Fruit packers want robots to lift melons from a belt into crates without bruising them. They need a soft multi-finger pneumatic gripper that an operator can reset by hand for other goods. Fruit arrives end to end, up to 5 mm off centre. Goods may be wet, and the gripper is rinsed daily with neutral cleaner.

The gripper hangs from a flange disc that we already supply for each robot. The disc has a socket for a 16 mm round end, at most 4.8 mm deep, with an M8 screw and a 4 mm clocking dowel. Our control unit stands apart and feeds air through 6 mm tube. The same pieces should also build versions with fewer fingers.

We are a robot-tooling maker with machining, sheet-metal and assembly shops. Outside suppliers cover casting, forging, plastics, rubber, extrusion, stamping, printing and finishing.

| Need | Target or limit |
|---|---|
| Output | 1,500 a year |
| Goods | 70 to 130 mm across, up to 190 mm long |
| Payload, dry goods | 2.24 kg, lifted at 0.5 g |
| Payload, wet melon | 1.5 kg, lifted at 0.5 g |
| Force on one spot of the fruit | at most 8 N |
| Length along the fruit, with fittings | at most 170 mm |
| Height, robot disc's seat to lowest point | at most 180 mm |
| Mass | at most 1.4 kg |
| Air | -80 to 100 kPa; relief at 120 kPa |
| Surface touching fruit | food grade |
| Finger life | 1 million picks |
| Finger change | 5 minutes, hand tools |
| Cost to make | at most 180 euros |

---

**What a melon asks of the fingers**

A round fruit gives no ledge to lift by, so friction carries it. At rest 2.24 kg weighs 22 N; lifted at 0.5 g it pulls with 33 N. With about 1 kg of finger rows hanging as well, the top structure sees about 48 N, and I use 50 N.

The brief allows 8 N on one spot. If the pads together press with 34 N, four fingers carry 8.5 N each and fail. Eight carry 4.3 N. Six of the same fingers would press with only 25.5 N in all, and would need a friction of 0.86 just to hold the load still.

**Two rows, not a ring**

The fruit is long, so a ring of fingers would crowd its waist and leave its ends free. Two facing rows of four follow its length and adjust with one movement per row. At 31 mm pitch a row is 124 mm long, and 144 mm with its fittings. A fifth finger would bring that to 175 mm, over the limit.

**A finger that unfolds**

To bring the tip 39 mm in, the finger turns about 37 degrees. Its outer side, 23 mm beyond the pad wall, must then grow by 23 × 0.65 = 15 mm. A plain tube would have to stretch its skin by a fifth to do so. Ribs mostly unfold, so I choose a bellows with five ribs at 14 mm pitch on a 5 mm pad wall. Pressure lengthens the ribbed side and the finger curls toward the pad. Vacuum folds the ribs and opens it.

I estimate 0.18 N m about the second valley at 100 kPa. The fruit touches 55 mm below that, so a held pad presses with 0.18 / 0.055 = 3.3 N. Setting the gap about 25 mm under the fruit's width adds the rubber's own spring, and the eight pads then reach an estimated 34 N.

A 130 mm fruit therefore needs a gap of 105 mm, and it can only enter because vacuum opens the fingers. The tightest place is 40 mm down the finger. The pad moves out about 13 mm there, to 65 mm from the centre, where the fruit's half width is 58 mm.

The free length is 83 mm. With the tips 52 mm above the belt, they stand 13 mm below the widest line of a fruit 130 mm high.

**Stripping the rubber off its core**

The finger is food-grade silicone of about 55 Shore A, pressed between two plates round a steel mandrel. The rib chambers are undercuts, so the rubber must stretch over the mandrel. The narrowest throat is about 50 mm round and the largest chamber section 71 mm, a stretch of 43 per cent. That is why the rib and side walls are only about 2.5 mm thick and the inside corners are round.

**Holding and sealing the root**

Glue would make a finger change a workshop job. Instead an aluminium cap clamps the root against a manifold block, round an acetal insert. The insert's band squeezes the 2.2 mm root wall by up to 0.44 mm, or 20 per cent. Two hooked feet and two M3 screws hold the cap. All of this is on the gripper's outer side, so one finger can be changed with the row in place.

**One block four times**

A single bar per row would save three O-rings, but it would fix the row's length. The brief wants shorter versions, so I use one block per finger, with a G1/8 port at each end. Two 15 mm spot faces, each 0.6 mm deep, meet at a seam and squeeze a 1.5 mm O-ring by 20 per cent. Two M3 tie rods draw a row together, and two 2 mm pins align each seam.

Air runs from tube to elbow, along the bore through four blocks, and through a branch into each finger. Two tubes replace eight. Both elbows face the same end, and a plug shuts the far port. The gripper carries no cable.

**Setting the gap past the hub**

Goods of 70 to 130 mm ask for gaps of 45 to 105 mm. Each row hangs from two M4 screws in a T-groove, under one slotted 6 mm aluminium plate that lies directly on the blocks. A slot 13.5 mm off centre would run under the hub at small gaps, so the inner slots stop at a gap of 62 mm. A second set at 23.5 mm passes the hub and covers 40 to 119 mm.

Each row feels 17 N from the fruit, 107 mm below the plate. That is 1.8 N m, or about 200 N on two screws 9 mm from the block's edge. Tightened to 1.6 N m, each clamps with roughly 2,000 N. In the plate, the slots leave 38 mm of width. The 1.8 N m bends that with about 8 MPa, and the hanging weight acts the other way. Across the hub's holes only 25 mm is left, which makes 12 MPa. Even tripled at a hole's edge, that is 36 MPa, against roughly 95 MPa that 6061-T6 bears in fatigue. The thickness gives the hub's M5 screws 5.5 mm of thread.

**A stub that cannot slip out**

A clamp alone would trust the load to friction. A 4 mm spring pin through hub and rod carries and clocks the gripper, and the split collar takes out the play. At 50 N the pin's two shear sections of 8 mm² see about 3 MPa, where spring steel bears several hundred. The rod is stainless steel, 16 mm across, tapped M8 and notched for the disc's dowel.

**Where the cost aim decides**

There are 12,000 of each module piece a year. If a casting die costs 20,000 euros, three years' caps carry about 0.56 euro each, far less than milling a deep pocket with a ledge. So caps are die-cast, inserts injection moulded and fingers moulded. The block's groove and belly come from an extrusion. At 1,500 a year, plate, hub and rod stay on the mill and lathe.

**Assembly and service**

1. Dowel and screw the hub to the plate, set the rod, drive the cross pin and tighten the clamp.
2. Push an insert into each finger and put on the cap. Hook its feet into the block at an 8 degree tilt, swing it shut and fit two screws.
3. Stack four modules with pins and O-rings, then tighten the tie rods.
4. Fit plug, elbow and T-nuts, bring the rows up to the plate, set the gap by the scale and push in the tubes.

To change a finger, undo two screws and swing the cap off.

**Check against the brief**

| Target | Verdict |
|---|---|
| 1,500 a year | to be tested: the processes suit it, but tool capacity is not confirmed |
| Goods 70 to 130 mm, 5 mm off centre | to be tested: gaps of 40 to 119 mm suit it, with about 7 mm free each side at the tightest place if vacuum moves the tips 33 mm out |
| 2.24 kg dry at 0.5 g | to be tested: needs a friction of 33 / 34 = 0.97, or 33 / 44 = 0.75 with the deeper ribs described below |
| 1.5 kg wet at 0.5 g | missed: at a friction of 0.5, about 1.15 kg |
| 8 N on one spot | to be tested up to 120 kPa: estimated 4.3 N at 100 kPa, and 5.5 N with deeper ribs; at 120 kPa the torque grows from 0.18 to 0.23 N m, and 5.5 N to about 7 N |
| Length 170 mm | met: 144 mm |
| Height 180 mm | met: about 154 mm |
| Mass 1.4 kg | met: about 1.2 kg, estimated |
| Air supply, 120 kPa relief | to be tested for leaks |
| Robot disc | met: 16 mm end, 5 mm free above the collar for a socket of 4.8 mm |
| Food-grade contact | only silicone touches fruit, specified as food grade; the moulder must still declare its compliance |
| Wet goods, daily rinse | to be tested: the metals and plastics suit neutral cleaner, but grooves and slots may hold water and dirt |
| Shorter versions | met for rows of two or three, with shorter tie rods |
| 1 million picks | to be tested |
| 5-minute change | to be tested: two screws |
| 180 euros | not costed; moulding, casting and extrusion serve it, but quotes and shop hours have to be added up |

There are three weak spots, and all are still open. The pads hold round goods by friction, and a wet melon of 1.5 kg pulls with 22 N at 0.5 g. Before release the finger needs deeper ribs, until the eight pads press with at least 22 / 0.5 = 44 N, or 5.5 N each. That leaves nothing spare if wet rind grips worse, and stretches the throat beyond 43 per cent, so wet lifts and stripping must both be tried. The root seal depends on accuracy: if wall, insert and pocket are each 0.1 mm off, only about 0.1 mm of squeeze is left at the band's lower edge. Before tools are cut, the suppliers' tolerances must be summed, and the band made thicker if they leave too little. And a wide robot disc covers the screws at small gaps. It leaves 22.7 - 5.7 = 17 mm above their heads, so a 3 mm key with its short arm cut to 14 mm must come with each gripper; it isn't in the parts list yet. The model doesn't yet have the deeper ribs: their depth and walls have still to be worked out against the pads' force, the stretch over the mandrel and the opening under vacuum.

design.py (build123d, millimetres) builds the pieces and their assembly, and ends with product, the parts list, where each made piece names the folder of its shop programs. Its other words: bodies: what moves as one, the first standing still; joins: how the copies of a body hold; joints: a tree, each at 0 in the pose drawn; after: joints that move first; stops: copies that meet at the end of a range; loops: pins that close a linkage; order: each copy with the way it comes from, and how far; show: about six seconds of the product at work; stands: false if it is held, hung or bolted down; mounted: what a wall, door or bench holds; comes_out: pulls right out; along: threaded on before the wire is fixed; part_of: the larger machine; limbs: a latch, tab or flap that bends as part of its piece; carries: the load of its use; yearly: how many are made in a year; spec: the ratings, loads, sizes and flows of such a product; drives: what moves each axis; tools: tool points with their payload. Part 1 of 2:

FILE: design.py
"""Soft pneumatic gripper: two rows of four bellows fingers under a slotted plate and a clamp hub."""

import functools
import math

from build123d import *


# A module's own frame: x along its row, z = 0 on top of the block, y = 0 where cap and block meet; the cap lies at -y.

# Gripper
PITCH = 31
PER_ROW = 4
GAP = 118  # between the pads, as set
GAP_LEAST, GAP_MOST = 40, 119
TOP = 172  # top of the blocks above the floor, on which the fruit lies

# Finger; "along" runs down the pad from the cap's rim, "deep" from the pad toward the ribs
FREE_LENGTH = 83
FINGER_WIDTH = 24
FINGER_DEPTH = 28
RIBS = 5
RIB_PITCH = 14
FIRST_RIB = 8
CROWN_WIDTH, CROWN_THICK, CROWN_R = 22, 8, 3.7
VALLEY_DEPTHS = (20, 18, 16, 16, 16)  # the finger is stiffest at its root
VALLEY_WIDTH, VALLEY_R = 4.4, 1.9
RIB_EDGE_R = 2.8
PAD_THICK, PAD_BEVEL = 4.6, 1.5
TIP_WIDTH, TIP_TAPER, TIP_R = 15, 13, 4
SCOOP_ALONG, SCOOP_DEEP, SCOOP_R = 70, 14, 9
NOSE_ALONG, NOSE_DEEP = 82, 8
PAD_WALL, SIDE_WALL, RIB_WALL, CROWN_WALL = 5, 2.6, 2.5, 3.3  # a mean wall under 3 strips off the mandrel, and the narrowest throat stretches by 43 %
ROOM_R, ROOM_EDGE_R = 3, 1.5  # inside corners, along the pad and over the ribs
ROOM_END, ROOM_END_DEEP = 73, 9  # the room runs on into the tip, so that no lump is left to cure
STRIPES, FIRST_STRIPE, STRIPE_PITCH = 10, 6, 7
STRIPE_LONG, STRIPE_WIDE, STRIPE_DEEP, STRIPE_R = 15, 3.4, 1.8, 1
ARCH_FROM, ARCH_HIGH, ARCH_DEEP = 75, 5, 3  # the last stripe follows the tip
ROOT_LENGTH, ROOT_DEPTH, ROOT_R = 25.3, 29, 3  # with the insert's head the root is 28 long
ROOT_SHOULDER, LEDGE_DRAFT = 3, 4  # the shoulder lies on the cap's ledge, so far above the rim
HEEL_Z, HEEL_LONG, HEEL_WIDE, HEEL_OUT = -14.5, 16, 3, 2  # a bead on the root's pad side, which lies in a slot of the block
ROOT_WALL, SOCKET_END, SOCKET_BLEND, BLEND_DEEP = 2.2, -28.5, 6, 12  # the wall is thin only where cap and block back it
SOCKET_LEAD, EYE_D = 0.8, 4.5
EYE_BEAD_D, EYE_BEAD_R, EYE_BEAD_HIGH = 6.4, 0.7, 0.4  # a bead round the eye seals on the block
SEAL_LENGTH, SEAL_CORNER_R = 7, 0.5  # so far the root has no bevels, and fills the corners between cap and block
STROKE_IN, STROKE_OUT = 39, 33  # tip travel from rest at 100 kPa and at -80 kPa

# Manifold block
BLOCK_HEIGHT, BLOCK_DEPTH, BLOCK_NECK = 37, 20, 15
BELLY_FROM, BELLY_TO, BELLY_R = -12.5, -18, 4
BLOCK_EDGE_R = 0.4
PAD_RELIEF_R = 4  # the finger bends over this edge
NOTCH_DEEP, NOTCH_PLAY, LIP_R = 3.4, 0.3, 1.2  # in each end, for a foot of the cap
HEEL_PLAY = 0.4  # above the heel and at its ends
GROOVE_Y, GROOVE_MOUTH, GROOVE_WIDTH = 9, 5, 8.4  # for the T-slot nuts of groove size 5
GROOVE_LIP, GROOVE_SIDE, GROOVE_DEPTH = 2, 5.8, 7.3
PORT_Y, PORT_Z = 11.5, -22
PORT_THREAD, PORT_PITCH, PORT_BORE, PORT_TAPPED = 9.73, 0.907, 8.8, 12  # G1/8 port to ISO 1179-1, with 8.5 of full thread
SPOT_D, SPOT_DEEP = 15, 0.6  # the port's flat spot face; at a seam two of them make the O-ring's seat
TIES = [(9.5, -11), (15.5, -32.8)]  # y and z of the tie rods
TIE_BORE, TIE_SEAT = 5.8, 3.5  # for their nuts
PINS = [(3, -9), (10.6, -34.4)]  # y and z of the locating pins
PIN_D, PIN_LENGTH, PIN_HOLE_DEEP = 2, 8, 4.5
PIN_HOLES = {1: PIN_D, -1: 2.05}  # the pin sits in the +x end, and slips into the next block
BRANCH_D = 3.2
M3, M3_CORE, M3_CLEAR = 3, 2.5, 3.4
LEAD_IN = 0.3
REAM_STOCK, REAM_SHORT, DRILL_POINT = 0.2, 0.6, 140

# Cap
CAP_DEPTH, CAP_TOP = 31, -7.7
FLANGE_WIDTH, FLANGE_THICK, FLANGE_R, TAB_TOP = 30.6, 3.5, 5, -0.2
CAP_BACK_WIDTH, CAP_FRONT_WIDTH, CAP_R, CAP_RIM_R = 29.2, 25.8, 3, 0.8
CAP_ROOF = -9.3  # inside, at the open back
CAP_DRAFT, POCKET_DRAFT, PIN_DRAFT = 1.2, 1.8, 2
POCKET_R, LEDGE_TIP, MOUTH_R = 2, 21.8, 1.2  # every edge that the rubber meets is round
FOOT_DEPTH, FOOT_TOP, FOOT_TOE = 6.8, -29, 5.6
HOOK_Y, HOOK_Z, HOOK_PLAY, HOOK_R = 3.7, -32, 0.2, 0.4  # each foot hooks behind a lip of the block
SWING = 8  # the cap goes on at this tilt, feet first, and its two screws draw it shut
CAP_SCREW_X, TAB_SCREW_Z = 7.5, -4
SINK_D = 6.3  # ISO 15065, for M3
DIMPLE_D, DIMPLE_DEEP = 3.6, 0.4

# Air insert
SQUEEZE = 0.2  # of the root's wall, under the insert's band and lands
BAND_HEIGHT, BAND_RAMP, LAND_WIDTH = 4.5, 2.5, 10
INSERT_LENGTH, INSERT_WALL, INSERT_LEAD, INSERT_DRAFT, INSERT_PLAY = 18, 1.8, 0.8, 0.6, 0.4
INSERT_PORT_D, HEAD_PLAY, HEAD_DRAFT = 5, 0.3, 5
EAR_SPAN, EAR_DEEP, EAR_HIGH, EAR_PLAY = 25.6, 2.4, 1.5, 0.2  # two ears key the head in the cap's flange, and keep the port behind the eye
EAR_END_PLAY = 0.7  # room for the scar of the gate, which is at an ear's tip

# Top plate
PLATE_WIDTH, PLATE_LENGTH, PLATE_THICK, PLATE_R = 55, 126, 6, 9
SLOT_X, SLOT_WIDTH = 13.5, 4.2  # x of the screws as set
SLOT_PITCH = 10  # the slots are parallel and paired; the outer ones pass the hub, and give every gap from 40 to 119
GAP_AT_HUB = 62  # the inner ones end here, before the hub
TICKS, TICK_FROM, TICK_PITCH, CENTRE_TICK = 8, 15, 5, 4
TICK_LONG, TICK_WIDE, TICK_DEEP = 3.6, 1, 0.2

# Face between plate and hub: ISO 9409-1-31.5-4-M5
HUB_SCREWS, HUB_THREAD, HUB_PCD = 4, 5, 31.5
PILOT_D, PILOT_LENGTH, PILOT_PLAY = 20, 4, 0.05
DOWEL_D, DOWEL_LENGTH, DOWEL_PLAY, DOWEL_HOLE_DEEP = 5, 8, 0.05, 4.2

# Hub and rod
HUB_D, HUB_HEIGHT = 43, 12.5
COLLAR_D, COLLAR_TOP = 35, 22.5
HUB_SEAT, HUB_CLEAR, HUB_POCKET = 6.5, 5.5, 9.5
SLIT_ANGLE, SLIT_WIDTH = -45, 1
UNDERCUT_D, UNDERCUT_R, UNDERCUT_ANGLE, UNDERCUT_Z = 32, 22, -28, 12.7  # the saw cut that frees the jaw, from the slit
CLAMP_OFFSET, CLAMP_Z, CLAMP_SEAT, CLAMP_POCKET = 12.5, 18, 3.5, 6.4
HUB_DRAIN, HUB_CHAMFER = 13, 0.5
ROD_D, ROD_PLAY, ROD_SEAT, ROD_TOP = 16, 0.03, 2, 27.5
ROD_THREAD, ROD_CORE, ROD_TAPPED, ROD_DRILLED = 8, 6.8, 13, 16  # M8, for the robot's flange disc
KEYWAY_WIDTH, KEYWAY_LONG, KEYWAY_DEEP, KEYWAY_ANGLE = 4, 4.6, 3, -65  # takes a dowel ISO 2338 of 4 that lies across it in that disc
CROSS_PIN_D, CROSS_PIN_LENGTH, CROSS_PIN_WALL, CROSS_PIN_Z = 4, 40, 0.8, 6  # spring pin ISO 8752: it carries and clocks the hub, and the clamp takes out the play

# Bought parts
TAB_SCREW, SLOT_SCREW, HUB_SCREW, CLAMP_SCREW, TIE_ROD = 8, 14, 12, 10, 130  # lengths
NUT_AF, HEAD_NUT, JOINING_NUT = 4.75, 6, 8  # on a tie rod: one is locked on beforehand, the other draws the row together
SLOT_THREAD, WASHER_D, WASHER_THICK, LOCK_D, LOCK_THICK = 4, 8, 0.5, 7, 1.2  # ISO 7092 and DIN 7980
T_NUT_LENGTH, T_NUT_WIDTH, T_NUT_HEIGHT, T_NUT_KEEL, T_NUT_BALL = 11.5, 8, 4, 0.8, 3
RING_BORE, RING_CORD = 12, 1.5
SEAL_BORE, SEAL_D, SEAL_THICK = 10, 13.5, 1  # DIN 7603 A
COLLAR_G, STUD_NECK = 14, 8.3  # G1/8 plug and elbow
PLUG_STUD, PLUG_HEAD, PLUG_KEY, ELBOW_STUD = 8, 3, 5, 6.5  # the plug to DIN 908
ELBOW_OUT, ELBOW_D, ELBOW_RISE = 10, 10.6, 13
ELBOW_HEX, ELBOW_COLLAR, ELBOW_NUT = 13, 2.1, 4.6  # the hexagon stands clear of the head nuts, for a spanner
TUBE_D, TUBE_BORE, TUBE_SEAT, TUBE_STRAIGHT = 6, 4, 3, 14
TUBE_BEND_R, TUBE_BEND, TUBE_END, TUBE_TURN = 60, 12, 26, 45

# The fruit
MELON_LENGTH, MELON_HEIGHT, MELON_FULLNESS = 192, 132, 2.3
MELON_WIDTH = GAP  # it just touches the resting pads
STALKS = [(36, 39), (49, 30)]  # rise and length
MELON_X, MELON_Z, MELON_TILT, MELON_AWAY = -1.5, 66.5, 4, 175

ROW = PITCH * PER_ROW
MIN, MAX, MID = Align.MIN, Align.MAX, Align.CENTER
UP, DOWN = (MID, MID, MIN), (MID, MID, MAX)


def tan(degrees):
    return math.tan(math.radians(degrees))


def round_corners(sketch, corners):
    """Rounds those corners (u, v, radius) of a sketch that have a radius."""
    for u, v, radius in corners:
        if radius:
            fillet(sketch.vertices().sort_by_distance((u, v, 0))[0], radius)


def outline(corners):
    """A face through corners (u, v, radius)."""
    with BuildSketch() as sketch:
        with BuildLine():
            Polyline([corner[:2] for corner in corners], close=True)
        make_face()
        round_corners(sketch, corners)
    return sketch.sketch


def symmetric(half):
    """Corners on +x, followed by their mirror images."""
    return [*half, *[(-u, v, radius) for u, v, radius in reversed(half)]]


# ---------------------------------------------------------------- finger


def spot(along, deep):
    """(y, z) of a point in the finger's side view."""
    return -deep, -BLOCK_HEIGHT - along


def side_view(corners):
    """A face through corners (along, deep, radius), for a sketch on Plane.YZ."""
    return outline([(*spot(along, deep), radius) for along, deep, radius in corners])


def facing(along):
    """The plane of the pad there: x across, y toward the root, z deep."""
    return Plane.XZ.shift_origin((0, *spot(along, 0)))


RIB_AT = [FIRST_RIB + k * RIB_PITCH for k in range(RIBS)]
ROOT_TOP = ROOT_LENGTH - BLOCK_HEIGHT
ROOT_END = Plane.XY.offset(ROOT_TOP)


def half_width(deep):
    return FINGER_WIDTH / 2 - (FINGER_WIDTH - CROWN_WIDTH) / 2 * (deep - PAD_THICK) / (FINGER_DEPTH - PAD_THICK)


def section(back, front, inset=0, back_r=0, front_r=0):
    """The finger's tapered section between two depths, so far inside its sides."""
    return outline(symmetric([(half_width(back) - inset, -back, back_r), (half_width(front) - inset, -front, front_r)]))


def shoulder(deep):
    """Where along the finger its root lies on the cap's ledge."""
    return -ROOT_SHOULDER - (deep - VALLEY_DEPTHS[0]) * tan(LEDGE_DRAFT)


def rib_corners(inside):
    """The root and the zigzag of the ribs in side view, on the skin or inside it."""
    wall, crown_wall, root_wall = (RIB_WALL, CROWN_WALL, ROOT_WALL) if inside else (0, 0, 0)
    front, neck = ROOT_DEPTH - root_wall, VALLEY_DEPTHS[0] - wall
    base, crown = (RIB_PITCH - VALLEY_WIDTH) / 2 - 0.9 * wall, CROWN_THICK / 2 - 0.9 * wall
    root_r, valley_r, crown_r = (ROOT_R - wall / 2, VALLEY_R + 0.9 * wall, CROWN_R * 2 * crown / CROWN_THICK)
    corners = [(-ROOT_LENGTH, front, 0), (shoulder(front) - wall, front, root_r), (shoulder(neck) - wall, neck, valley_r)]
    for k, along in enumerate(RIB_AT):
        corners.append((along - base, VALLEY_DEPTHS[k] - wall, valley_r))
        corners += [(along + ahead, FINGER_DEPTH - crown_wall, crown_r) for ahead in (-crown, crown)]
        corners += [(along + base, deep - wall, valley_r) for deep in VALLEY_DEPTHS[k + 1:k + 2]]
    return corners


def rib_edges(part, deeper):
    """The edges that run up and down over root and ribs."""
    backs = [f for f in part.faces() if all(abs(f.normal_at(v).X) < 1e-5 for v in f.vertices()) and -f.center().Y > deeper and f.center().Z < ROOT_TOP - 0.1]
    return [e for f in backs for e in f.edges() if abs((e @ 0.5).X) > 1e-3]


def socket_plan(grown=0):
    """Plan of the socket in the finger's root."""
    wall = ROOT_WALL - grown
    return section(wall, ROOT_DEPTH - wall, wall, ROOM_R + grown, ROOM_EDGE_R + max(grown, 0))


@functools.cache
def finger_skin():
    """The finger's outside, without its air room."""
    tail = [(SCOOP_ALONG, SCOOP_DEEP, SCOOP_R), (NOSE_ALONG + 3, NOSE_DEEP - 1.5, 0), (NOSE_ALONG + 3, 0, 0), (-ROOT_LENGTH, 0, 0)]
    half, nose_from = FINGER_WIDTH / 2, RIB_AT[-1] + 2
    with BuildPart() as pad:
        with BuildSketch(ROOT_END):
            add(outline(symmetric([(half - PAD_BEVEL, 0, 0), (half, -PAD_BEVEL, 0), (half, -PAD_THICK, 0)])))
        extrude(amount=-ROOT_LENGTH - FREE_LENGTH - 2)
        # Tip with cut corners
        with BuildSketch(facing(FREE_LENGTH)):
            with Locations((0, TIP_TAPER + 3)):
                Rectangle(2 * FINGER_WIDTH, 2 * TIP_TAPER, align=(MID, MAX))
            flare = (half - TIP_WIDTH / 2) * (TIP_TAPER + 3) / TIP_TAPER
            add(outline(symmetric([(TIP_WIDTH / 2, 0, TIP_R), (TIP_WIDTH / 2 + flare, TIP_TAPER + 3, 0)])), mode=Mode.SUBTRACT)
        extrude(amount=2 * PAD_THICK, both=True, mode=Mode.SUBTRACT)
        # Grip stripes
        with BuildSketch(*[facing(FIRST_STRIPE + k * STRIPE_PITCH) for k in range(STRIPES)]):
            RectangleRounded(STRIPE_LONG, STRIPE_WIDE, STRIPE_R)
        extrude(amount=STRIPE_DEEP, mode=Mode.SUBTRACT)
        with BuildSketch(facing(ARCH_FROM)):
            add(outline([(STRIPE_LONG / 2 + STRIPE_R, 0, STRIPE_R / 2), (-STRIPE_LONG / 2 - STRIPE_R, 0, STRIPE_R / 2), (0, -ARCH_HIGH - 1, ARCH_HIGH)]))
        extrude(amount=ARCH_DEEP, mode=Mode.SUBTRACT)
        # Full corners behind the insert's band
        with BuildSketch(ROOT_END):
            add(outline(symmetric([(half, 0, SEAL_CORNER_R), (half, -PAD_THICK, 0)])))
        extrude(amount=-SEAL_LENGTH)
        # Heel
        with BuildSketch(Plane.XZ):
            with Locations((0, HEEL_Z)):
                SlotOverall(HEEL_LONG, HEEL_WIDE)
        extrude(amount=-HEEL_OUT)
        fillet(pad.faces().sort_by(Axis.Y)[-1].edges(), HEEL_WIDE / 4)
    with BuildPart() as part:
        # Root and ribs
        with BuildSketch(ROOT_END):
            add(section(PAD_THICK, ROOT_DEPTH + 1))
        extrude(amount=-ROOT_LENGTH - FREE_LENGTH)
        with BuildSketch(Plane.YZ):
            add(side_view([*rib_corners(inside=False), *tail]))
        extrude(amount=FINGER_WIDTH, both=True, mode=Mode.INTERSECT)
        # Round nose
        with BuildSketch(facing(nose_from)):
            Rectangle(2 * FINGER_WIDTH, 2 * (NOSE_ALONG - nose_from), align=(MID, MAX))
            Ellipse(half + 0.1, NOSE_ALONG - nose_from, mode=Mode.SUBTRACT)
        extrude(amount=2 * FINGER_DEPTH, both=True, mode=Mode.SUBTRACT)
        fillet(rib_edges(part.part, NOSE_DEEP - 1), RIB_EDGE_R)
        add(pad)
        # Eye to the block's branch, and the bead that seals it
        with Locations(Plane.XZ.offset(EYE_BEAD_R - EYE_BEAD_HIGH).location * Pos(0, PORT_Z, 0)):
            Torus(EYE_BEAD_D / 2, EYE_BEAD_R)
        with BuildSketch(Plane.XZ):
            with Locations((0, PORT_Z)):
                Circle(EYE_D / 2)
        extrude(amount=PAD_WALL, mode=Mode.SUBTRACT)
    return part.part


@functools.cache
def finger_room():
    """The air room: the socket, a passage along the pad and a chamber in each rib, with no sharp corner."""
    with BuildPart() as part:
        with BuildSketch(ROOT_END):
            add(section(PAD_WALL, ROOT_DEPTH, SIDE_WALL, ROOM_R))
        extrude(amount=-ROOT_LENGTH - FREE_LENGTH)
        with BuildSketch(Plane.YZ):
            add(side_view([*rib_corners(inside=True), (SCOOP_ALONG - RIB_WALL, SCOOP_DEEP - RIB_WALL / 2, SCOOP_R), (ROOM_END, ROOM_END_DEEP, ROOM_EDGE_R + 0.5), (ROOM_END, 0, 0), (-ROOT_LENGTH, 0, 0)]))
        extrude(amount=FINGER_WIDTH, both=True, mode=Mode.INTERSECT)
        fillet(rib_edges(part.part, PAD_WALL + 1), ROOM_EDGE_R)
        # Socket, with a lead-in for the insert; it runs out into the passage
        passage = section(PAD_WALL + 0.2, BLEND_DEEP, SIDE_WALL + 0.2, ROOM_R, ROOM_EDGE_R)
        for z, plan in ((SOCKET_END - SOCKET_BLEND, passage), (SOCKET_END, socket_plan()), (ROOT_TOP - SOCKET_LEAD, socket_plan()), (ROOT_TOP, socket_plan(SOCKET_LEAD))):
            with BuildSketch(Plane.XY.offset(z)):
                add(plan)
        loft(ruled=True)
    return part.part


def make_finger():
    with BuildPart() as part:
        add(finger_skin())
        add(finger_room(), mode=Mode.SUBTRACT)
    return part.part


# ---------------------------------------------------------------- the rest of a module

INSERT_BOTTOM = ROOT_TOP - INSERT_LENGTH
ROOF = Plane((0, 0, CAP_ROOF), (1, 0, 0), (0, -tan(POCKET_DRAFT), 1))


def insert_body(*levels, draft=INSERT_DRAFT):
    """The socket's plan, lofted through levels (z, grown) and drafted toward the open end."""
    with BuildPart() as part:
        for z, grown in levels:
            with BuildSketch(Plane.XY.offset(z)):
                add(socket_plan(grown - (ROOT_TOP - z) * tan(draft)))
        loft(ruled=True)
    return part.part


def insert_port():
    """The insert's hole behind the finger's eye."""
    with BuildPart() as part:
        with Locations(Plane.XZ.offset(ROOT_WALL / 2).location * Pos(0, PORT_Z, 0)):
            Cone(INSERT_PORT_D / 2 + 0.15, INSERT_PORT_D / 2, ROOT_WALL / 2 + INSERT_WALL + 1, align=UP)
    return part.part


def make_air_insert():
    """A bung, open toward the finger. Its band seals the root's top, and its lands press the eye on the block; its head lies under the cap's roof, and its ears let it fit one way only."""
    band, land_end, hollow, tight = ROOT_TOP - BAND_HEIGHT, PORT_Z - LAND_WIDTH / 2, -INSERT_PLAY - INSERT_WALL, SQUEEZE * ROOT_WALL
    with BuildPart() as lands:
        add(insert_body((land_end - BAND_RAMP, -2 * INSERT_PLAY), (land_end, tight), (band, tight)))
        Box(LAND_WIDTH, 2 * CAP_DEPTH, BLOCK_HEIGHT, align=DOWN, mode=Mode.INTERSECT)
    with BuildPart() as room:
        add(insert_body((INSERT_BOTTOM, hollow), (ROOT_TOP, hollow), draft=-INSERT_DRAFT))
        fillet(room.faces().sort_by(Axis.Z)[-1].edges(), INSERT_WALL / 3)
    with BuildPart() as part:
        # Head
        for rise in (0, CAP_ROOF - ROOT_TOP):
            less = HEAD_PLAY + rise * tan(HEAD_DRAFT)
            with BuildSketch(ROOT_END.offset(rise)):
                add(section(less, ROOT_DEPTH - less, less, POCKET_R, ROOT_R))
        loft(ruled=True)
        split(bisect_by=ROOF, keep=Keep.BOTTOM)
        chamfer([e for e in part.faces().sort_by(Axis.Z)[-1].edges()], INSERT_LEAD)
        # Ears
        with BuildSketch(ROOT_END):
            with Locations((0, -2 * HEAD_PLAY)):
                RectangleRounded(EAR_SPAN, EAR_DEEP - 2 * HEAD_PLAY, 2 * EAR_PLAY, align=(MID, MAX))
        extrude(amount=EAR_HIGH, taper=HEAD_DRAFT)
        # Nose, shank and band
        add(insert_body((INSERT_BOTTOM, -INSERT_PLAY - INSERT_LEAD), (INSERT_BOTTOM + INSERT_LEAD, -INSERT_PLAY), (band - BAND_RAMP, -INSERT_PLAY), (band, tight), (ROOT_TOP, tight)))
        fillet([e for e in part.edges() if e.is_interior and abs(e.center().Z - ROOT_TOP) < 1e-3], SOCKET_LEAD / 2)
        add(lands)
        add(room, mode=Mode.SUBTRACT)
        add(insert_port(), mode=Mode.SUBTRACT)
    return part.part


SINK_DEEP = (SINK_D - M3_CLEAR) / 2
CAP_SCREWS_AT = (-CAP_SCREW_X, CAP_SCREW_X)
HOOK_NOSE_R = (FOOT_DEPTH - HOOK_Y) / 2
HOOK_NOSE = (HOOK_Y + HOOK_NOSE_R, FOOT_TOP - HOOK_NOSE_R)  # its centre


def rim_z(y):
    """Height of the cap's underside, which is drafted both ways from the parting."""
    return abs(y) * tan(CAP_DRAFT) - BLOCK_HEIGHT


def cored_hole(plane, length):
    """The pin that cores a countersunk M3 hole, from the head's face inward."""
    with BuildPart() as part:
        with BuildSketch(Plane(plane.origin, plane.x_dir, -plane.y_dir)):
            wide = M3_CLEAR / 2 + (length - SINK_DEEP) * tan(PIN_DRAFT)
            Polygon((0, 0), (SINK_D / 2, 0), (wide, SINK_D / 2 - wide), (M3_CLEAR / 2, length), (0, length), align=None)
        revolve(axis=Axis(plane.origin, plane.z_dir))
    return part.part


def cap_pocket():
    """The pocket for the finger's root: open toward the block, with a ledge under the root's shoulder."""
    back, below = -FOOT_DEPTH - 1, 2
    roof = lambda deep: -BLOCK_HEIGHT - CAP_ROOF + deep * tan(POCKET_DRAFT)
    with BuildPart() as part:
        with BuildSketch(Plane.XY):
            add(section(back, ROOT_DEPTH + 1))
        extrude(amount=-BLOCK_HEIGHT - below)
        with BuildSketch(Plane.YZ):
            add(side_view([(roof(back), back, 0), (roof(ROOT_DEPTH), ROOT_DEPTH, MOUTH_R), (shoulder(ROOT_DEPTH), ROOT_DEPTH, ROOT_R),
                           (shoulder(LEDGE_TIP), LEDGE_TIP, MOUTH_R), (below, LEDGE_TIP, 0), (below, back, 0)]))
        extrude(amount=FINGER_WIDTH, both=True, mode=Mode.INTERSECT)
        sides = [f for f in part.faces() if abs(f.normal_at().X) > 0.9]
        fillet([e for f in sides for e in f.edges() if -e.center().Y > back + 1 and e.center().Z > 0.1 - BLOCK_HEIGHT - below], MOUTH_R - 0.2)
        # The upright corners follow the root's, and back it all round the insert's band
        with BuildSketch(Plane.XY):
            add(section(back, ROOT_DEPTH, front_r=RIB_EDGE_R))
        extrude(amount=-BLOCK_HEIGHT - below, mode=Mode.INTERSECT)
    return part.part


@functools.cache
def cap_skin():
    """The cap's outside: shell, flange with its tab, and the hooked bar of which the pocket leaves two feet."""
    lean = FLANGE_THICK * tan(CAP_DRAFT)
    with BuildPart() as feet:
        for y in (0, FOOT_DEPTH):
            with BuildSketch(Plane.XZ.offset(-y)):
                half = FLANGE_WIDTH / 2 - y * tan(CAP_DRAFT)
                add(outline(symmetric([(half, rim_z(y), 0), (half, FOOT_TOP + 1, 0)])))
        loft(ruled=True)
        with BuildSketch(Plane.YZ) as hook:
            with BuildLine():
                Polyline((HOOK_Y, HOOK_NOSE[1]), (HOOK_Y, HOOK_Z), (0, HOOK_Z), (0, -BLOCK_HEIGHT), (FOOT_TOE, -BLOCK_HEIGHT), (FOOT_DEPTH, HOOK_NOSE[1]))
                ThreePointArc((FOOT_DEPTH, HOOK_NOSE[1]), (HOOK_NOSE[0], FOOT_TOP), (HOOK_Y, HOOK_NOSE[1]))
            make_face()
            round_corners(hook, [(HOOK_Y, HOOK_Z, HOOK_R)])
        extrude(amount=PITCH, both=True, mode=Mode.INTERSECT)
    with BuildPart() as part:
        # Shell
        with BuildSketch(Plane.XY):
            add(outline(symmetric([(CAP_BACK_WIDTH / 2, -FLANGE_THICK, 0), (CAP_FRONT_WIDTH / 2, -CAP_DEPTH, 0)])))
        extrude(amount=-BLOCK_HEIGHT)
        with BuildSketch(Plane.YZ):
            front_top = CAP_TOP - (CAP_DEPTH - FLANGE_THICK) * tan(CAP_DRAFT)
            Polygon((-FLANGE_THICK, rim_z(FLANGE_THICK)), (-FLANGE_THICK, CAP_TOP), (-CAP_DEPTH, front_top), (-CAP_DEPTH, rim_z(CAP_DEPTH)), align=None)
        extrude(amount=PITCH, both=True, mode=Mode.INTERSECT)
        fillet([e for e in part.edges() if e.center().Y < -FLANGE_THICK - 1 and e.center().Z > 1 - BLOCK_HEIGHT], CAP_R)
        fillet([e for e in part.faces().sort_by(Axis.Z)[0].edges() if e.center().Y < -FLANGE_THICK - 1], CAP_RIM_R)
        # Flange and tab
        for y, less in ((0, 0), (-FLANGE_THICK, lean)):
            with BuildSketch(Plane.XZ.offset(-y)):
                add(outline(symmetric([(FLANGE_WIDTH / 2 - less, rim_z(y), 0), (FLANGE_WIDTH / 2 - less, TAB_TOP - less, FLANGE_R - less)])))
        loft(ruled=True)
        add(feet)
        # Screw holes, and the dimple between them
        tab = lambda x: Plane((x, -FLANGE_THICK, TAB_SCREW_Z), (1, 0, 0), (0, 1, 0))
        add([cored_hole(tab(x), FLANGE_THICK) for x in CAP_SCREWS_AT], mode=Mode.SUBTRACT)
        with Locations(tab(0)):
            Cone(DIMPLE_D / 2, DIMPLE_D / 2 - DIMPLE_DEEP, DIMPLE_DEEP, align=UP, mode=Mode.SUBTRACT)
    return part.part


@functools.cache
def make_cap():
    with BuildPart() as part:
        add(cap_skin())
        add(cap_pocket(), mode=Mode.SUBTRACT)
        # Round mouth
        on_rim = lambda p: abs(p.Z - rim_z(p.Y)) < 1e-3 and abs(p.X) < half_width(-p.Y) + 1e-3 and -p.Y < LEDGE_TIP + 1e-3
        fillet([e for e in part.edges() if all(on_rim(e @ t) for t in (0, 0.5, 1))], MOUTH_R)
        # Seats for the insert's ears
        with BuildSketch(Plane.XZ):
            with Locations((0, ROOT_TOP + EAR_HIGH / 2)):
                RectangleRounded(EAR_SPAN + 2 * EAR_END_PLAY, EAR_HIGH + 2 * EAR_PLAY, 2 * EAR_PLAY)
        extrude(amount=EAR_DEEP + EAR_PLAY, taper=POCKET_DRAFT, mode=Mode.SUBTRACT)
    return part.part


def block_corners():
    """The extruded section, in (y, z): nut groove on top, belly round the air bore, a round edge behind the pad."""
    mouth, wide, r = GROOVE_MOUTH / 2, GROOVE_WIDTH / 2, BLOCK_EDGE_R
    groove = [(mouth, 0, r), (mouth, -GROOVE_LIP, r), (wide, -GROOVE_LIP, r), (wide, -GROOVE_SIDE, r), (mouth, -GROOVE_DEPTH, r)]
    return [
        (0, 0, r), (0, -BLOCK_HEIGHT, PAD_RELIEF_R),
        (BLOCK_DEPTH, -BLOCK_HEIGHT, BELLY_R), (BLOCK_DEPTH, BELLY_TO, BELLY_R), (BLOCK_NECK, BELLY_FROM, BELLY_R), (BLOCK_NECK, 0, r),
        *[(GROOVE_Y + u, v, radius) for u, v, radius in symmetric(groove)],
    ]


LIP_Y, LIP_Z, NOTCH_Y = HOOK_Y - HOOK_PLAY, HOOK_Z + NOTCH_PLAY, FOOT_DEPTH + NOTCH_PLAY
NOTCH_R = (NOTCH_Y - LIP_Y) / 2
NOTCH_Z = FOOT_TOP + NOTCH_PLAY - NOTCH_R  # centre of its round end


def foot_notch():
    """In (y, z): the room for a foot of the cap, under and behind the lip that it hooks on."""
    with BuildSketch() as sketch:
        with BuildLine():
            Polyline((LIP_Y, NOTCH_Z), (LIP_Y, LIP_Z), (0, LIP_Z), (0, FOOT_TOP), (-1, FOOT_TOP), (-1, -BLOCK_HEIGHT - 1), (NOTCH_Y, -BLOCK_HEIGHT - 1), (NOTCH_Y, NOTCH_Z))
            ThreePointArc((NOTCH_Y, NOTCH_Z), (LIP_Y + NOTCH_R, NOTCH_Z + NOTCH_R), (LIP_Y, NOTCH_Z))
        make_face()
        round_corners(sketch, [(LIP_Y, LIP_Z, HOOK_R), (0, LIP_Z, LIP_R)])
    return sketch.sketch


def blind_hole(plane, d, deep, lead=0, point=0):
    """A hole from a plane along its z: flat at the bottom or with a drill's point, with a lead-in."""
    with BuildPart() as part:
        with BuildSketch(Plane(plane.origin, plane.x_dir, -plane.y_dir)):
            mouth = [(d / 2 + lead, 0), (d / 2, lead)] if lead else [(d / 2, 0)]
            Polygon((0, 0), *mouth, (d / 2, deep), (0, deep + (d / 2 / tan(point / 2) if point else 0)), align=None)
        revolve(axis=Axis(plane.origin, plane.z_dir))
    return part.part


def make_block():
    front = lambda x, z: Plane((x, 0, z), (1, 0, 0), (0, 1, 0))
    with BuildPart() as part:
        with BuildSketch(Plane.YZ):
            add(outline(block_corners()))
        extrude(amount=PITCH / 2, both=True)
        # Both ends: air port with its spot face, holes for the tie rods, pin holes, notch for the cap's foot
        for end in (1, -1):
            into = lambda y, z: Plane((end * PITCH / 2, y, z), (0, 1, 0), (-end, 0, 0))
            add(blind_hole(into(PORT_Y, PORT_Z), PORT_BORE, PITCH), mode=Mode.SUBTRACT)
            add(blind_hole(into(PORT_Y, PORT_Z), PORT_THREAD, PORT_TAPPED), mode=Mode.SUBTRACT)
            add(blind_hole(into(PORT_Y, PORT_Z), SPOT_D, SPOT_DEEP), mode=Mode.SUBTRACT)
            add([blind_hole(into(*tie), TIE_BORE, TIE_SEAT) for tie in TIES], mode=Mode.SUBTRACT)
            add([blind_hole(into(*tie).offset(TIE_SEAT), M3_CLEAR, PITCH / 2 - TIE_SEAT, LEAD_IN) for tie in TIES], mode=Mode.SUBTRACT)
            add([blind_hole(into(*pin), PIN_HOLES[end], PIN_HOLE_DEEP, LEAD_IN) for pin in PINS], mode=Mode.SUBTRACT)
            add([blind_hole(into(*pin), PIN_D - REAM_STOCK, PIN_HOLE_DEEP + REAM_SHORT, point=DRILL_POINT) for pin in PINS], mode=Mode.SUBTRACT)
            with BuildSketch(Plane.YZ.offset(end * PITCH / 2)):
                add(foot_notch())
            extrude(amount=NOTCH_DEEP, dir=(-end, 0, 0), mode=Mode.SUBTRACT)
        # Branch to the finger, and the slot for its heel
        add(blind_hole(front(0, PORT_Z), BRANCH_D, PORT_Y, LEAD_IN), mode=Mode.SUBTRACT)
        with BuildSketch(front(0, HEEL_Z + HEEL_PLAY / 2)):
            SlotOverall(HEEL_LONG + 2 * HEEL_PLAY, HEEL_WIDE + HEEL_PLAY)
        extrude(amount=HEEL_OUT, mode=Mode.SUBTRACT)
        # M3 for the cap's tab
        add([blind_hole(front(x, TAB_SCREW_Z), M3, GROOVE_Y) for x in CAP_SCREWS_AT], mode=Mode.SUBTRACT)
    return part.part


# ---------------------------------------------------------------- plate, hub and rod


def screw_y(gap):
    """How far a row's screws stand from the middle of the plate."""
    return gap / 2 - GROOVE_Y


CORNERS = [(sx, sy) for sx in (-1, 1) for sy in (-1, 1)]
# x, y of the middle, and length; the screw meets the ends
SLOTS = [(x, (screw_y(gap) + screw_y(GAP_MOST)) / 2, (GAP_MOST - gap) / 2 + SLOT_THREAD) for x, gap in ((SLOT_X, GAP_AT_HUB), (SLOT_X + SLOT_PITCH, GAP_LEAST))]
DOWEL_AT = (Rot(0, 0, SLIT_ANGLE) * Pos(-HUB_PCD / 2, 0)).position  # opposite the hub's slit
TICKS_AT = [(sx * (SLOT_X + SLOT_PITCH / 2), sy * y) for sx, sy in CORNERS for y in range(TICK_FROM, TICK_FROM + TICKS * TICK_PITCH, TICK_PITCH)]
CENTRE_TICKS_AT = [(0, side * (PLATE_LENGTH / 2 - CENTRE_TICK)) for side in (-1, 1)]  # a row's middle seam is set to these


def make_top_plate():
    with BuildPart() as part:
        with BuildSketch():
            RectangleRounded(PLATE_WIDTH, PLATE_LENGTH, PLATE_R)
            Circle(PILOT_D / 2, mode=Mode.SUBTRACT)
            for x, y, length in SLOTS:
                with GridLocations(2 * x, 2 * y, 2, 2):
                    SlotOverall(length, SLOT_WIDTH, rotation=90, mode=Mode.SUBTRACT)
        extrude(amount=PLATE_THICK)
        chamfer(part.edges().filter_by(Axis.Z, reverse=True), LEAD_IN)
        with BuildSketch():
            with Locations(DOWEL_AT):
                Circle((DOWEL_D - REAM_STOCK) / 2)
            with PolarLocations(HUB_PCD / 2, HUB_SCREWS):
                Circle(HUB_THREAD / 2)
        extrude(amount=PLATE_THICK, mode=Mode.SUBTRACT)
        add(blind_hole(Plane(DOWEL_AT + (0, 0, PLATE_THICK), z_dir=(0, 0, -1)), DOWEL_D, DOWEL_LENGTH / 2, LEAD_IN), mode=Mode.SUBTRACT)
        # Scale for setting the rows
        with BuildSketch(Plane.XY.offset(PLATE_THICK)):
            with Locations(TICKS_AT):
                SlotOverall(TICK_LONG, TICK_WIDE)
            with Locations(CENTRE_TICKS_AT):
                SlotOverall(TICK_LONG, TICK_WIDE, rotation=90)
        extrude(amount=-TICK_DEEP, mode=Mode.SUBTRACT)
    return part.part


def hub_outside():
    """(r, z) of the hub as turned, from the pilot to the top of the collar."""
    pilot, base, collar, c = (PILOT_D - PILOT_PLAY) / 2, HUB_D / 2, COLLAR_D / 2, HUB_CHAMFER
    return [(pilot - c, -PILOT_LENGTH), (pilot, c - PILOT_LENGTH), (pilot, 0), (base - c, 0), (base, c), (base, HUB_HEIGHT - c),
            (base - c, HUB_HEIGHT), (collar, HUB_HEIGHT), (collar, COLLAR_TOP - c), (collar - c, COLLAR_TOP)]


SLIT_BOTTOM = UNDERCUT_Z + SLIT_WIDTH / 2


def make_hub():
    """The slit lies along +x, the clamp screw and the cross pin along y."""
    bore, c = ROD_D / 2, HUB_CHAMFER
    with BuildPart() as part:
        with BuildSketch(Plane.XZ):
            Polygon((HUB_DRAIN / 2, -PILOT_LENGTH), *hub_outside(), (bore + c, COLLAR_TOP), (bore, COLLAR_TOP - c), (bore, ROD_SEAT), (HUB_DRAIN / 2, ROD_SEAT), align=None)
        revolve(axis=Axis.Z)
        # Open pockets and holes for the four screws
        with BuildSketch(Plane.XY.offset(HUB_SEAT)):
            with PolarLocations(HUB_PCD / 2 + HUB_POCKET / 2, HUB_SCREWS, SLIT_ANGLE):
                SlotCenterToCenter(HUB_POCKET, HUB_POCKET)
        extrude(amount=COLLAR_TOP, mode=Mode.SUBTRACT)
        with BuildSketch():
            with PolarLocations(HUB_PCD / 2, HUB_SCREWS, SLIT_ANGLE):
                Circle(HUB_CLEAR / 2)
        extrude(amount=HUB_SEAT, mode=Mode.SUBTRACT)
        # Dowel hole
        under = Plane.XY.shift_origin((-HUB_PCD / 2, 0, 0))
        add(blind_hole(under, DOWEL_D + DOWEL_PLAY, DOWEL_HOLE_DEEP, LEAD_IN), mode=Mode.SUBTRACT)
        add(blind_hole(under, DOWEL_D - REAM_STOCK, DOWEL_HOLE_DEEP + REAM_SHORT, point=DRILL_POINT), mode=Mode.SUBTRACT)
        # Saw cuts that make the collar a clamp
        with BuildSketch(Plane.XY.offset(UNDERCUT_Z)):
            with PolarLocations(UNDERCUT_R, 1, UNDERCUT_ANGLE):
                Circle(UNDERCUT_D / 2)
        extrude(amount=SLIT_WIDTH, mode=Mode.SUBTRACT)
        with BuildSketch(Plane.XY.offset(SLIT_BOTTOM)):
            Rectangle(COLLAR_D, SLIT_WIDTH, align=(MIN, MID))
        extrude(amount=COLLAR_TOP, mode=Mode.SUBTRACT)
        # Window, clearance hole and thread for the clamp screw
        with BuildSketch(Plane.XZ.offset(CLAMP_SEAT)):
            with Locations((CLAMP_OFFSET + CLAMP_POCKET / 2, CLAMP_Z)):
                SlotCenterToCenter(CLAMP_POCKET, CLAMP_POCKET)
        extrude(amount=COLLAR_D / 2, mode=Mode.SUBTRACT)
        for d, reach in ((M3_CLEAR, CLAMP_SEAT), (M3, -COLLAR_D / 2)):
            with BuildSketch(Plane.XZ):
                with Locations((CLAMP_OFFSET, CLAMP_Z)):
                    Circle(d / 2)
            extrude(amount=reach, mode=Mode.SUBTRACT)
        # Hole for the cross pin
        add(blind_hole(Plane((0, -HUB_D / 2 - 1, CROSS_PIN_Z), (0, 0, 1), (0, 1, 0)), CROSS_PIN_D, HUB_D + 2, c + 1), mode=Mode.SUBTRACT)
    return part.part


ROD_LENGTH = ROD_TOP - ROD_SEAT
ROD_PIN_AT = Plane(Rot(0, 0, SLIT_ANGLE - KEYWAY_ANGLE) * Plane((0, (ROD_PLAY - ROD_D) / 2, CROSS_PIN_Z - ROD_SEAT), (0, 0, 1), (0, 1, 0)).location)  # where the cross pin enters


def make_rod():
    """The stub by which a robot carries the gripper; the flange disc that suits the robot is centred, doweled and screwed on its end."""
    with BuildPart() as part:
        Cylinder((ROD_D - ROD_PLAY) / 2, ROD_LENGTH, align=UP)
        chamfer(part.edges().filter_by(GeomType.CIRCLE), HUB_CHAMFER)
        into = Plane((0, 0, ROD_LENGTH), (1, 0, 0), (0, 0, -1))
        add([blind_hole(into, ROD_THREAD, ROD_TAPPED), blind_hole(into, ROD_CORE, ROD_DRILLED, point=DRILL_POINT)], mode=Mode.SUBTRACT)
        # Keyway that clocks the robot's flange disc
        with BuildSketch(Plane.YZ.offset(ROD_D / 2 - KEYWAY_DEEP)):
            with Locations((0, ROD_LENGTH)):
                SlotOverall(2 * KEYWAY_LONG, KEYWAY_WIDTH, rotation=90)
        extrude(amount=KEYWAY_DEEP, mode=Mode.SUBTRACT)
        # Hole for the cross pin
        add(blind_hole(ROD_PIN_AT.offset(-1), CROSS_PIN_D, ROD_D + 2, HUB_CHAMFER + 1), mode=Mode.SUBTRACT)
    return part.part


# ---------------------------------------------------------------- bought parts


def hexagon(across_flats):
    return RegularPolygon(across_flats / 2, 6, major_radius=False, mode=Mode.PRIVATE)


def make_socket_screw(d, length):
    """ISO 4762."""
    head, key = {3: (5.5, 2.5), 4: (7, 3), 5: (8.5, 4)}[d]
    with BuildPart() as part:
        Cylinder(head / 2, d, align=UP)
        Cylinder(d / 2, length, align=DOWN)
        ends = part.edges().filter_by(GeomType.CIRCLE).sort_by(Axis.Z)
        chamfer([ends[0], ends[-1]], d / 10)
        with BuildSketch(Plane.XY.offset(d)):
            add(hexagon(key))
        extrude(amount=-0.55 * d, mode=Mode.SUBTRACT)
    return part.part


def make_slotted_screw(length):
    """ISO 2009 M3; z = 0 is the top of the head."""
    head = 5.5
    rim = (SINK_D - head) / 2
    with BuildPart() as part:
        with BuildSketch(Plane.XZ):
            Polygon((0, 0), (head / 2, 0), (head / 2, -rim), (1.5, 1.5 - SINK_D / 2), (1.5, 0.3 - length), (1.2, -length), (0, -length), align=None)
        revolve(axis=Axis.Z)
        Box(head, 0.8, 0.7, align=DOWN, mode=Mode.SUBTRACT)
    return part.part


def make_slot_screw():
    """M4 socket screw with a captive spring washer and plain washer; z = 0 is under the plain washer."""
    with BuildPart() as part:
        with Locations((0, 0, WASHER_THICK + LOCK_THICK)):
            add(make_socket_screw(SLOT_THREAD, SLOT_SCREW))
        Cylinder(WASHER_D / 2, WASHER_THICK, align=UP)
        with Locations((0, 0, WASHER_THICK)):
            Cylinder(LOCK_D / 2, LOCK_THICK, align=UP)
    return part.part


def make_tie_rod():
    """Threaded rod M3."""
    with BuildPart() as part:
        Cylinder(M3 / 2, TIE_ROD, align=DOWN)
        chamfer(part.edges().filter_by(GeomType.CIRCLE), LEAD_IN)
    return part.part


def make_long_nut(length):
    """Long M3 hexagon nut."""
    with BuildPart() as part:
        with BuildSketch():
            add(hexagon(NUT_AF))
            Circle(M3 / 2, mode=Mode.SUBTRACT)
        extrude(amount=length)
        chamfer(part.edges().filter_by(GeomType.CIRCLE), LEAD_IN)
    return part.part


T_NUT_BOTTOM = -GROOVE_LIP - T_NUT_HEIGHT


def make_t_nut():
    """z = 0 is the top of the block that it lies in; its spring ball keeps it where it is set."""
    wide = T_NUT_WIDTH / 2
    with BuildPart() as part:
        with BuildSketch(Plane.YZ):
            add(outline(symmetric([(wide, -GROOVE_LIP, 0.4), (wide, T_NUT_BOTTOM + T_NUT_KEEL, 0.4), (wide - T_NUT_KEEL, T_NUT_BOTTOM, 0)])))
        extrude(amount=T_NUT_LENGTH / 2, both=True)
        with Locations((T_NUT_LENGTH / 3, 0, -GROOVE_DEPTH)):
            Sphere(T_NUT_BALL / 2, align=UP)
        add(blind_hole(Plane((0, 0, -GROOVE_LIP), (1, 0, 0), (0, 0, -1)), SLOT_THREAD, GROOVE_DEPTH, LEAD_IN), mode=Mode.SUBTRACT)
    return part.part


def make_pin(d, length):
    """ISO 2338."""
    with BuildPart() as part:
        Cylinder(d / 2, length, align=UP)
        chamfer(part.edges().filter_by(GeomType.CIRCLE), d / 10)
    return part.part


def make_cross_pin():
    """ISO 8752, as it sits in its hole."""
    with BuildPart() as part:
        Cylinder(CROSS_PIN_D / 2, CROSS_PIN_LENGTH)
        chamfer(part.edges().filter_by(GeomType.CIRCLE), CROSS_PIN_WALL / 2)
        Cylinder(CROSS_PIN_D / 2 - CROSS_PIN_WALL, CROSS_PIN_LENGTH, mode=Mode.SUBTRACT)
        Box(CROSS_PIN_WALL / 2, CROSS_PIN_D, CROSS_PIN_LENGTH, align=(MID, MIN, MID), mode=Mode.SUBTRACT)
    return part.part


def make_o_ring():
    with BuildPart() as part:
        Torus((RING_BORE + RING_CORD) / 2, RING_CORD / 2)
    return part.part


def make_sealing_ring():
    with BuildPart() as part:
        Cylinder(SEAL_D / 2, SEAL_THICK, align=UP)
        Cylinder(SEAL_BORE / 2, SEAL_THICK, align=UP, mode=Mode.SUBTRACT)
    return part.part


def port_stud(length, head):
    """G1/8 stud under a flat collar; z = 0 bears on the sealing ring."""
    thread, neck, collar = PORT_THREAD / 2, STUD_NECK / 2, COLLAR_G / 2
    with BuildPart() as part:
        with BuildSketch(Plane.XZ):
            Polygon((0, -length), (thread - 0.5, -length), (thread, 0.5 - length), (thread, -SEAL_THICK), (neck, -SEAL_THICK), (neck, 0),
                    (collar, 0), (collar, head - 0.4), (collar - 0.4, head), (0, head), align=None)
        revolve(axis=Axis.Z)
    return part.part


def make_end_plug():
    with BuildPart() as part:
        add(port_stud(PLUG_STUD, PLUG_HEAD))
        with BuildSketch(Plane.XY.offset(PLUG_HEAD)):
            add(hexagon(PLUG_KEY))
        extrude(amount=-PLUG_KEY, mode=Mode.SUBTRACT)
    return part.part


def make_elbow_stud():
    with BuildPart() as part:
        add(port_stud(ELBOW_STUD, ELBOW_COLLAR))
        with BuildSketch(Plane.XY.offset(ELBOW_COLLAR)):
            add(hexagon(ELBOW_HEX))
            Circle(COLLAR_G / 2, mode=Mode.INTERSECT)
        extrude(amount=ELBOW_NUT - ELBOW_COLLAR)
        Cylinder(TUBE_BORE / 2, 4 * ELBOW_STUD, mode=Mode.SUBTRACT)
    return part.part


def make_elbow_body():
    """In the stud's frame; the tube leaves along +y."""
    upright = Plane((0, 0, ELBOW_OUT), (1, 0, 0), (0, 1, 0))
    r = ELBOW_D / 2
    with BuildPart() as part:
        with BuildSketch(upright.offset(-r)):
            Circle(r)
        extrude(amount=r + ELBOW_RISE - 1.8)
        fillet(part.edges().filter_by(GeomType.CIRCLE).sort_by(Axis.Y)[0], 3)
        # Release collar
        for rise, radius in ((ELBOW_RISE - 1.8, r - 1.4), (ELBOW_RISE - 1, r - 0.3)):
            with BuildSketch(upright.offset(rise)):
                Circle(radius)
            extrude(amount=ELBOW_RISE - rise)
        with BuildSketch(Plane.XY.offset(ELBOW_NUT)):
            Circle(r - 0.5)
        extrude(amount=ELBOW_OUT - ELBOW_NUT)
        Cylinder(TUBE_BORE / 2, ELBOW_OUT, align=UP, mode=Mode.SUBTRACT)
        add(blind_hole(upright.offset(-TUBE_BORE / 2 - 0.5), TUBE_BORE + 0.5, ELBOW_RISE), mode=Mode.SUBTRACT)
        add(blind_hole(upright.offset(TUBE_SEAT), TUBE_D - 0.1, ELBOW_RISE), mode=Mode.SUBTRACT)
    return part.part


def tube_line():
    with BuildLine(Plane.XZ) as line:
        rise = Line((0, 0), (0, TUBE_STRAIGHT))
        bend = JernArc(rise @ 1, rise % 1, TUBE_BEND_R, TUBE_BEND)
        PolarLine(bend @ 1, TUBE_END, 90 + TUBE_BEND)
    return line.wire()


def make_tube():
    with BuildPart() as part:
        with BuildSketch():
            Circle(TUBE_D / 2)
            Circle(TUBE_BORE / 2, mode=Mode.SUBTRACT)
        sweep(path=tube_line())
    return part.part


def make_melon():
    """The fruit that the gripper holds, along x, with its forked stalk."""
    long, high = MELON_LENGTH / 2, MELON_HEIGHT / 2
    reach = lambda a: (abs(math.cos(a) / long) ** MELON_FULLNESS + abs(math.sin(a) / high) ** MELON_FULLNESS) ** (-1 / MELON_FULLNESS)
    rind = [(reach(a) * math.cos(a), reach(a) * math.sin(a)) for a in map(math.radians, range(10, 180, 10))]
    with BuildPart() as part:
        with BuildSketch(Plane.XZ):
            with BuildLine():
                Polyline((-long, 4), (-long, 0), (long, 0), (long, 4))
                Spline((long, 4), *rind, (-long, 4))
            make_face()
        revolve(axis=Axis.X)
        scale(by=(1, MELON_WIDTH / MELON_HEIGHT, 1), about=(0, 0, 0))
        with Locations(Plane.YZ.offset(long - 2)):
            Cone(8, 2.5, 6, align=UP)
        for rise, length in STALKS:
            with Locations(Pos(long + 1, 0, -1) * Rot(0, 90 - rise, 0)):
                Cone(1.6, 1, length, align=UP)
    return part.part

# ---------------------------------------------------------------- places

ROWS = [Rot(0, 0, turn) * Pos(0, -GAP / 2, TOP) for turn in (0, 180)]  # front, rear
MODULES = [row * Pos((k - (PER_ROW - 1) / 2) * PITCH, 0, 0) for row in ROWS for k in range(PER_ROW)]
TO_RIGHT, TO_LEFT, TO_FRONT = Rot(0, 90, 0), Rot(0, -90, 0), Rot(90, 0, 0)  # turn a part's +z that way
HUB_AT = Pos(0, 0, TOP + PLATE_THICK)
SLOT_SCREWS_AT = [row * Pos(x, GROOVE_Y, 0) for row in ROWS for x in (-SLOT_X, SLOT_X)]
PORTS = [(side * (GAP / 2 - PORT_Y), TOP + PORT_Z) for side in (-1, 1)]
TIES_AT = [(side * (GAP / 2 - y), TOP + z) for side in (-1, 1) for y, z in TIES]
SPOT_X = ROW / 2 - SPOT_DEEP
FITTING_X = SPOT_X + SEAL_THICK
ELBOWS_AT = [Plane((FITTING_X, y, z), (0, 1, 0), (1, 0, 0)).location for y, z in PORTS]
TUBES_AT = [Pos(FITTING_X + ELBOW_OUT, y, z + TUBE_SEAT) * Rot(0, 0, math.copysign(TUBE_TURN, y)) for y, z in PORTS]
SEAMS = [row * Pos((k - PER_ROW / 2) * PITCH, 0, 0) for row in ROWS for k in range(1, PER_ROW)]

if __name__ == "__main__":
    finger, insert, cap, block, tab_screw = make_finger(), make_air_insert(), make_cap(), make_block(), make_slotted_screw(TAB_SCREW)
    tie_rod, head_nut, joining_nut, pin = make_tie_rod(), make_long_nut(HEAD_NUT), make_long_nut(JOINING_NUT), make_pin(PIN_D, PIN_LENGTH)
    ring, seal, plug, stud, elbow, tube = make_o_ring(), make_sealing_ring(), make_end_plug(), make_elbow_stud(), make_elbow_body(), make_tube()
    t_nut, slot_screw, hub_screw = make_t_nut(), make_slot_screw(), make_socket_screw(HUB_THREAD, HUB_SCREW)
    assembly = Compound(children=[
        Pos(0, 0, TOP) * make_top_plate(),  # Top plate-1
        HUB_AT * Pos(DOWEL_AT) * Pos(0, 0, -DOWEL_LENGTH / 2) * make_pin(DOWEL_D, DOWEL_LENGTH),  # Hub dowel-1
        HUB_AT * Rot(0, 0, SLIT_ANGLE) * make_hub(),  # Hub-1
        HUB_AT * Pos(0, 0, ROD_SEAT) * Rot(0, 0, KEYWAY_ANGLE) * make_rod(),  # Rod-1
        HUB_AT * Rot(0, 0, SLIT_ANGLE) * Pos(0, 0, CROSS_PIN_Z) * TO_FRONT * make_cross_pin(),  # Cross pin-1
        *[HUB_AT * at * Pos(0, 0, HUB_SEAT) * hub_screw for at in PolarLocations(HUB_PCD / 2, HUB_SCREWS)],  # Hub screw
        HUB_AT * Rot(0, 0, SLIT_ANGLE) * Pos(CLAMP_OFFSET, -CLAMP_SEAT, CLAMP_Z) * TO_FRONT * make_socket_screw(M3, CLAMP_SCREW),  # Clamp screw-1
        *[at * t_nut for at in SLOT_SCREWS_AT],  # T-nut
        *[at * Pos(0, 0, PLATE_THICK) * slot_screw for at in SLOT_SCREWS_AT],  # Slot screw
        *[at * block for at in MODULES],  # Manifold block
        *[at * finger for at in MODULES],  # Finger
        *[at * insert for at in MODULES],  # Air insert
        *[at * cap for at in MODULES],  # Cap
        *[at * Pos(x, -FLANGE_THICK, TAB_SCREW_Z) * TO_FRONT * Rot(0, 0, 50) * tab_screw for at in MODULES for x in CAP_SCREWS_AT],  # Tab screw
        *[Pos(ROW / 2 - TIE_SEAT + HEAD_NUT, *tie) * TO_RIGHT * tie_rod for tie in TIES_AT],  # Tie rod
        *[Pos(ROW / 2 - TIE_SEAT, *tie) * TO_RIGHT * head_nut for tie in TIES_AT],  # Head nut
        *[Pos(TIE_SEAT - ROW / 2, *tie) * TO_LEFT * joining_nut for tie in TIES_AT],  # Joining nut
        *[at * Pos(-PIN_LENGTH / 2, *place) * TO_RIGHT * pin for at in SEAMS for place in PINS],  # Locating pin
        *[at * Pos(0, PORT_Y, PORT_Z) * TO_RIGHT * ring for at in SEAMS],  # O-ring
        *[Pos(end * SPOT_X, *port) * way * seal for port in PORTS for end, way in ((-1, TO_LEFT), (1, TO_RIGHT))],  # Sealing ring
        *[Pos(-FITTING_X, *port) * TO_LEFT * plug for port in PORTS],  # End plug
        *[at * stud for at in ELBOWS_AT],  # Elbow stud
        *[at * elbow for at in ELBOWS_AT],  # Elbow body
        *[at * tube for at in TUBES_AT],  # Air tube
        Pos(MELON_X, 0, MELON_Z) * Rot(0, -MELON_TILT, 0) * make_melon(),  # Melon-1
    ])

# ---------------------------------------------------------------- product


def thread(male, d, pitch, start, end):
    return {"male": male, "d": d, "pitch": pitch, "from": [0, 0, start], "to": [0, 0, end]}


ELBOW = "push-in elbow G1/8 for 6 mm tube, vacuum rated"
STAINLESS = {"material": "stainless steel 304", "finish": "stainless steel"}
# The slot screws lock by their spring washers; all other screws and the nuts take medium threadlocker, which lets go when a finger is changed.
# Tightening: M3 0.8 N m, M4 1.6 N m, M5 3.5 N m.
PIECES = {
    "Finger": {"folder": "finger", "material": "silicone", "finish": "black rubber"},  # food grade, 55 Shore A
    "Air insert": {"folder": "air_insert", "material": "acetal (POM)", "finish": "white plastic"},
    "Cap": {"folder": "cap", "material": "aluminium A380", "finish": "chrome"},
    "Manifold block": {"folder": "manifold_block", "material": "aluminium 6063-T6", "finish": "anodised aluminium"},
    "Top plate": {"folder": "top_plate", "material": "aluminium 6061-T6", "finish": "anodised aluminium"},
    "Hub": {"folder": "hub", "material": "aluminium 6061-T6", "finish": "anodised aluminium"},
    "Rod": {"folder": "rod", "material": "stainless steel 303", "finish": "stainless steel"},
    "Hub screw": {"bought": f"ISO4762 M5x{HUB_SCREW}", **STAINLESS},
    "Clamp screw": {"bought": f"ISO4762 M3x{CLAMP_SCREW}", **STAINLESS},
    "Slot screw": {"bought": f"socket screw M4x{SLOT_SCREW} with captive spring and plain washers", **STAINLESS, "threads": [thread(True, SLOT_THREAD, 0.7, -1, WASHER_THICK + LOCK_THICK - SLOT_SCREW)]},
    "T-nut": {"bought": f"T-slot nut M4 with spring ball for groove size 5, {T_NUT_WIDTH} x {T_NUT_HEIGHT} x {T_NUT_LENGTH}", **STAINLESS, "threads": [thread(False, SLOT_THREAD, 0.7, -GROOVE_LIP, T_NUT_BOTTOM)]},
    "Tab screw": {"bought": f"slotted countersunk screw ISO 2009 M3x{TAB_SCREW}", **STAINLESS, "threads": [thread(True, 3, 0.5, -1.7, -TAB_SCREW)]},
    "Tie rod": {"bought": f"ROD M3x{TIE_ROD}", **STAINLESS},
    "Head nut": {"bought": f"long hexagon nut M3x{HEAD_NUT}", **STAINLESS, "threads": [thread(False, 3, 0.5, 0, HEAD_NUT)]},
    "Joining nut": {"bought": f"long hexagon nut M3x{JOINING_NUT}", **STAINLESS, "threads": [thread(False, 3, 0.5, 0, JOINING_NUT)]},
    "Cross pin": {"bought": f"spring pin ISO 8752 {CROSS_PIN_D}x{CROSS_PIN_LENGTH}", "material": "stainless spring steel 301", "finish": "stainless steel"},
    "Locating pin": {"bought": f"ISO2338 {PIN_D}x{PIN_LENGTH}", **STAINLESS},
    "Hub dowel": {"bought": f"ISO2338 {DOWEL_D}x{DOWEL_LENGTH}", **STAINLESS},
    "O-ring": {"bought": f"ORING {RING_BORE}x{RING_CORD}", "material": "rubber NBR"},
    "Sealing ring": {"bought": f"sealing ring DIN 7603 A {SEAL_BORE}x{SEAL_D}x{SEAL_THICK}", "material": "PA6", "finish": "white plastic"},
    "End plug": {"bought": "socket screw plug DIN 908 G1/8", **STAINLESS, "threads": [thread(True, PORT_THREAD, PORT_PITCH, -SEAL_THICK, -PLUG_STUD)]},
    "Elbow stud": {"bought": ELBOW, "material": "brass C360", "finish": "nickel", "grams": 6, "threads": [thread(True, PORT_THREAD, PORT_PITCH, -SEAL_THICK, -ELBOW_STUD)]},
    "Elbow body": {"bought": ELBOW, "material": "PBT-GF30", "finish": "#bdb9b6 plastic", "grams": 2},
    "Air tube": {"bought": "polyurethane air tube 6 x 4", "material": "TPU", "finish": "#e6e6e8 plastic"},
    "Melon": {"bought": "melon", "prop": True, "finish": "#9aa562 paint", "grams": 1500},
}

ROW_NAMES = ("front", "rear")
FINGERS = range(1, 2 * PER_ROW + 1)


def copies(name, first, count):
    return [f"{name}-{first + k + 1}" for k in range(count)]


def share(name, index, count):
    """The copies that belong to one module, seam or row, which has count of them."""
    return copies(name, index * count, count)


def row_copies(r):
    each_module = {"Manifold block": 1, "Finger": 1, "Air insert": 1, "Cap": 1, "Tab screw": 2}
    each_row = {"Tie rod": 2, "Head nut": 2, "Joining nut": 2, "Locating pin": 2 * (PER_ROW - 1), "O-ring": PER_ROW - 1, "Sealing ring": 2, "End plug": 1, "Elbow stud": 1, "Elbow body": 1, "Air tube": 1}
    counts = {**{name: count * PER_ROW for name, count in each_module.items()}, **each_row}
    return [copy for name, count in counts.items() for copy in share(name, r, count)]


def in_module(n, y, z):
    return [round(v, 3) for v in (MODULES[n - 1] * Pos(0, y, z)).position]
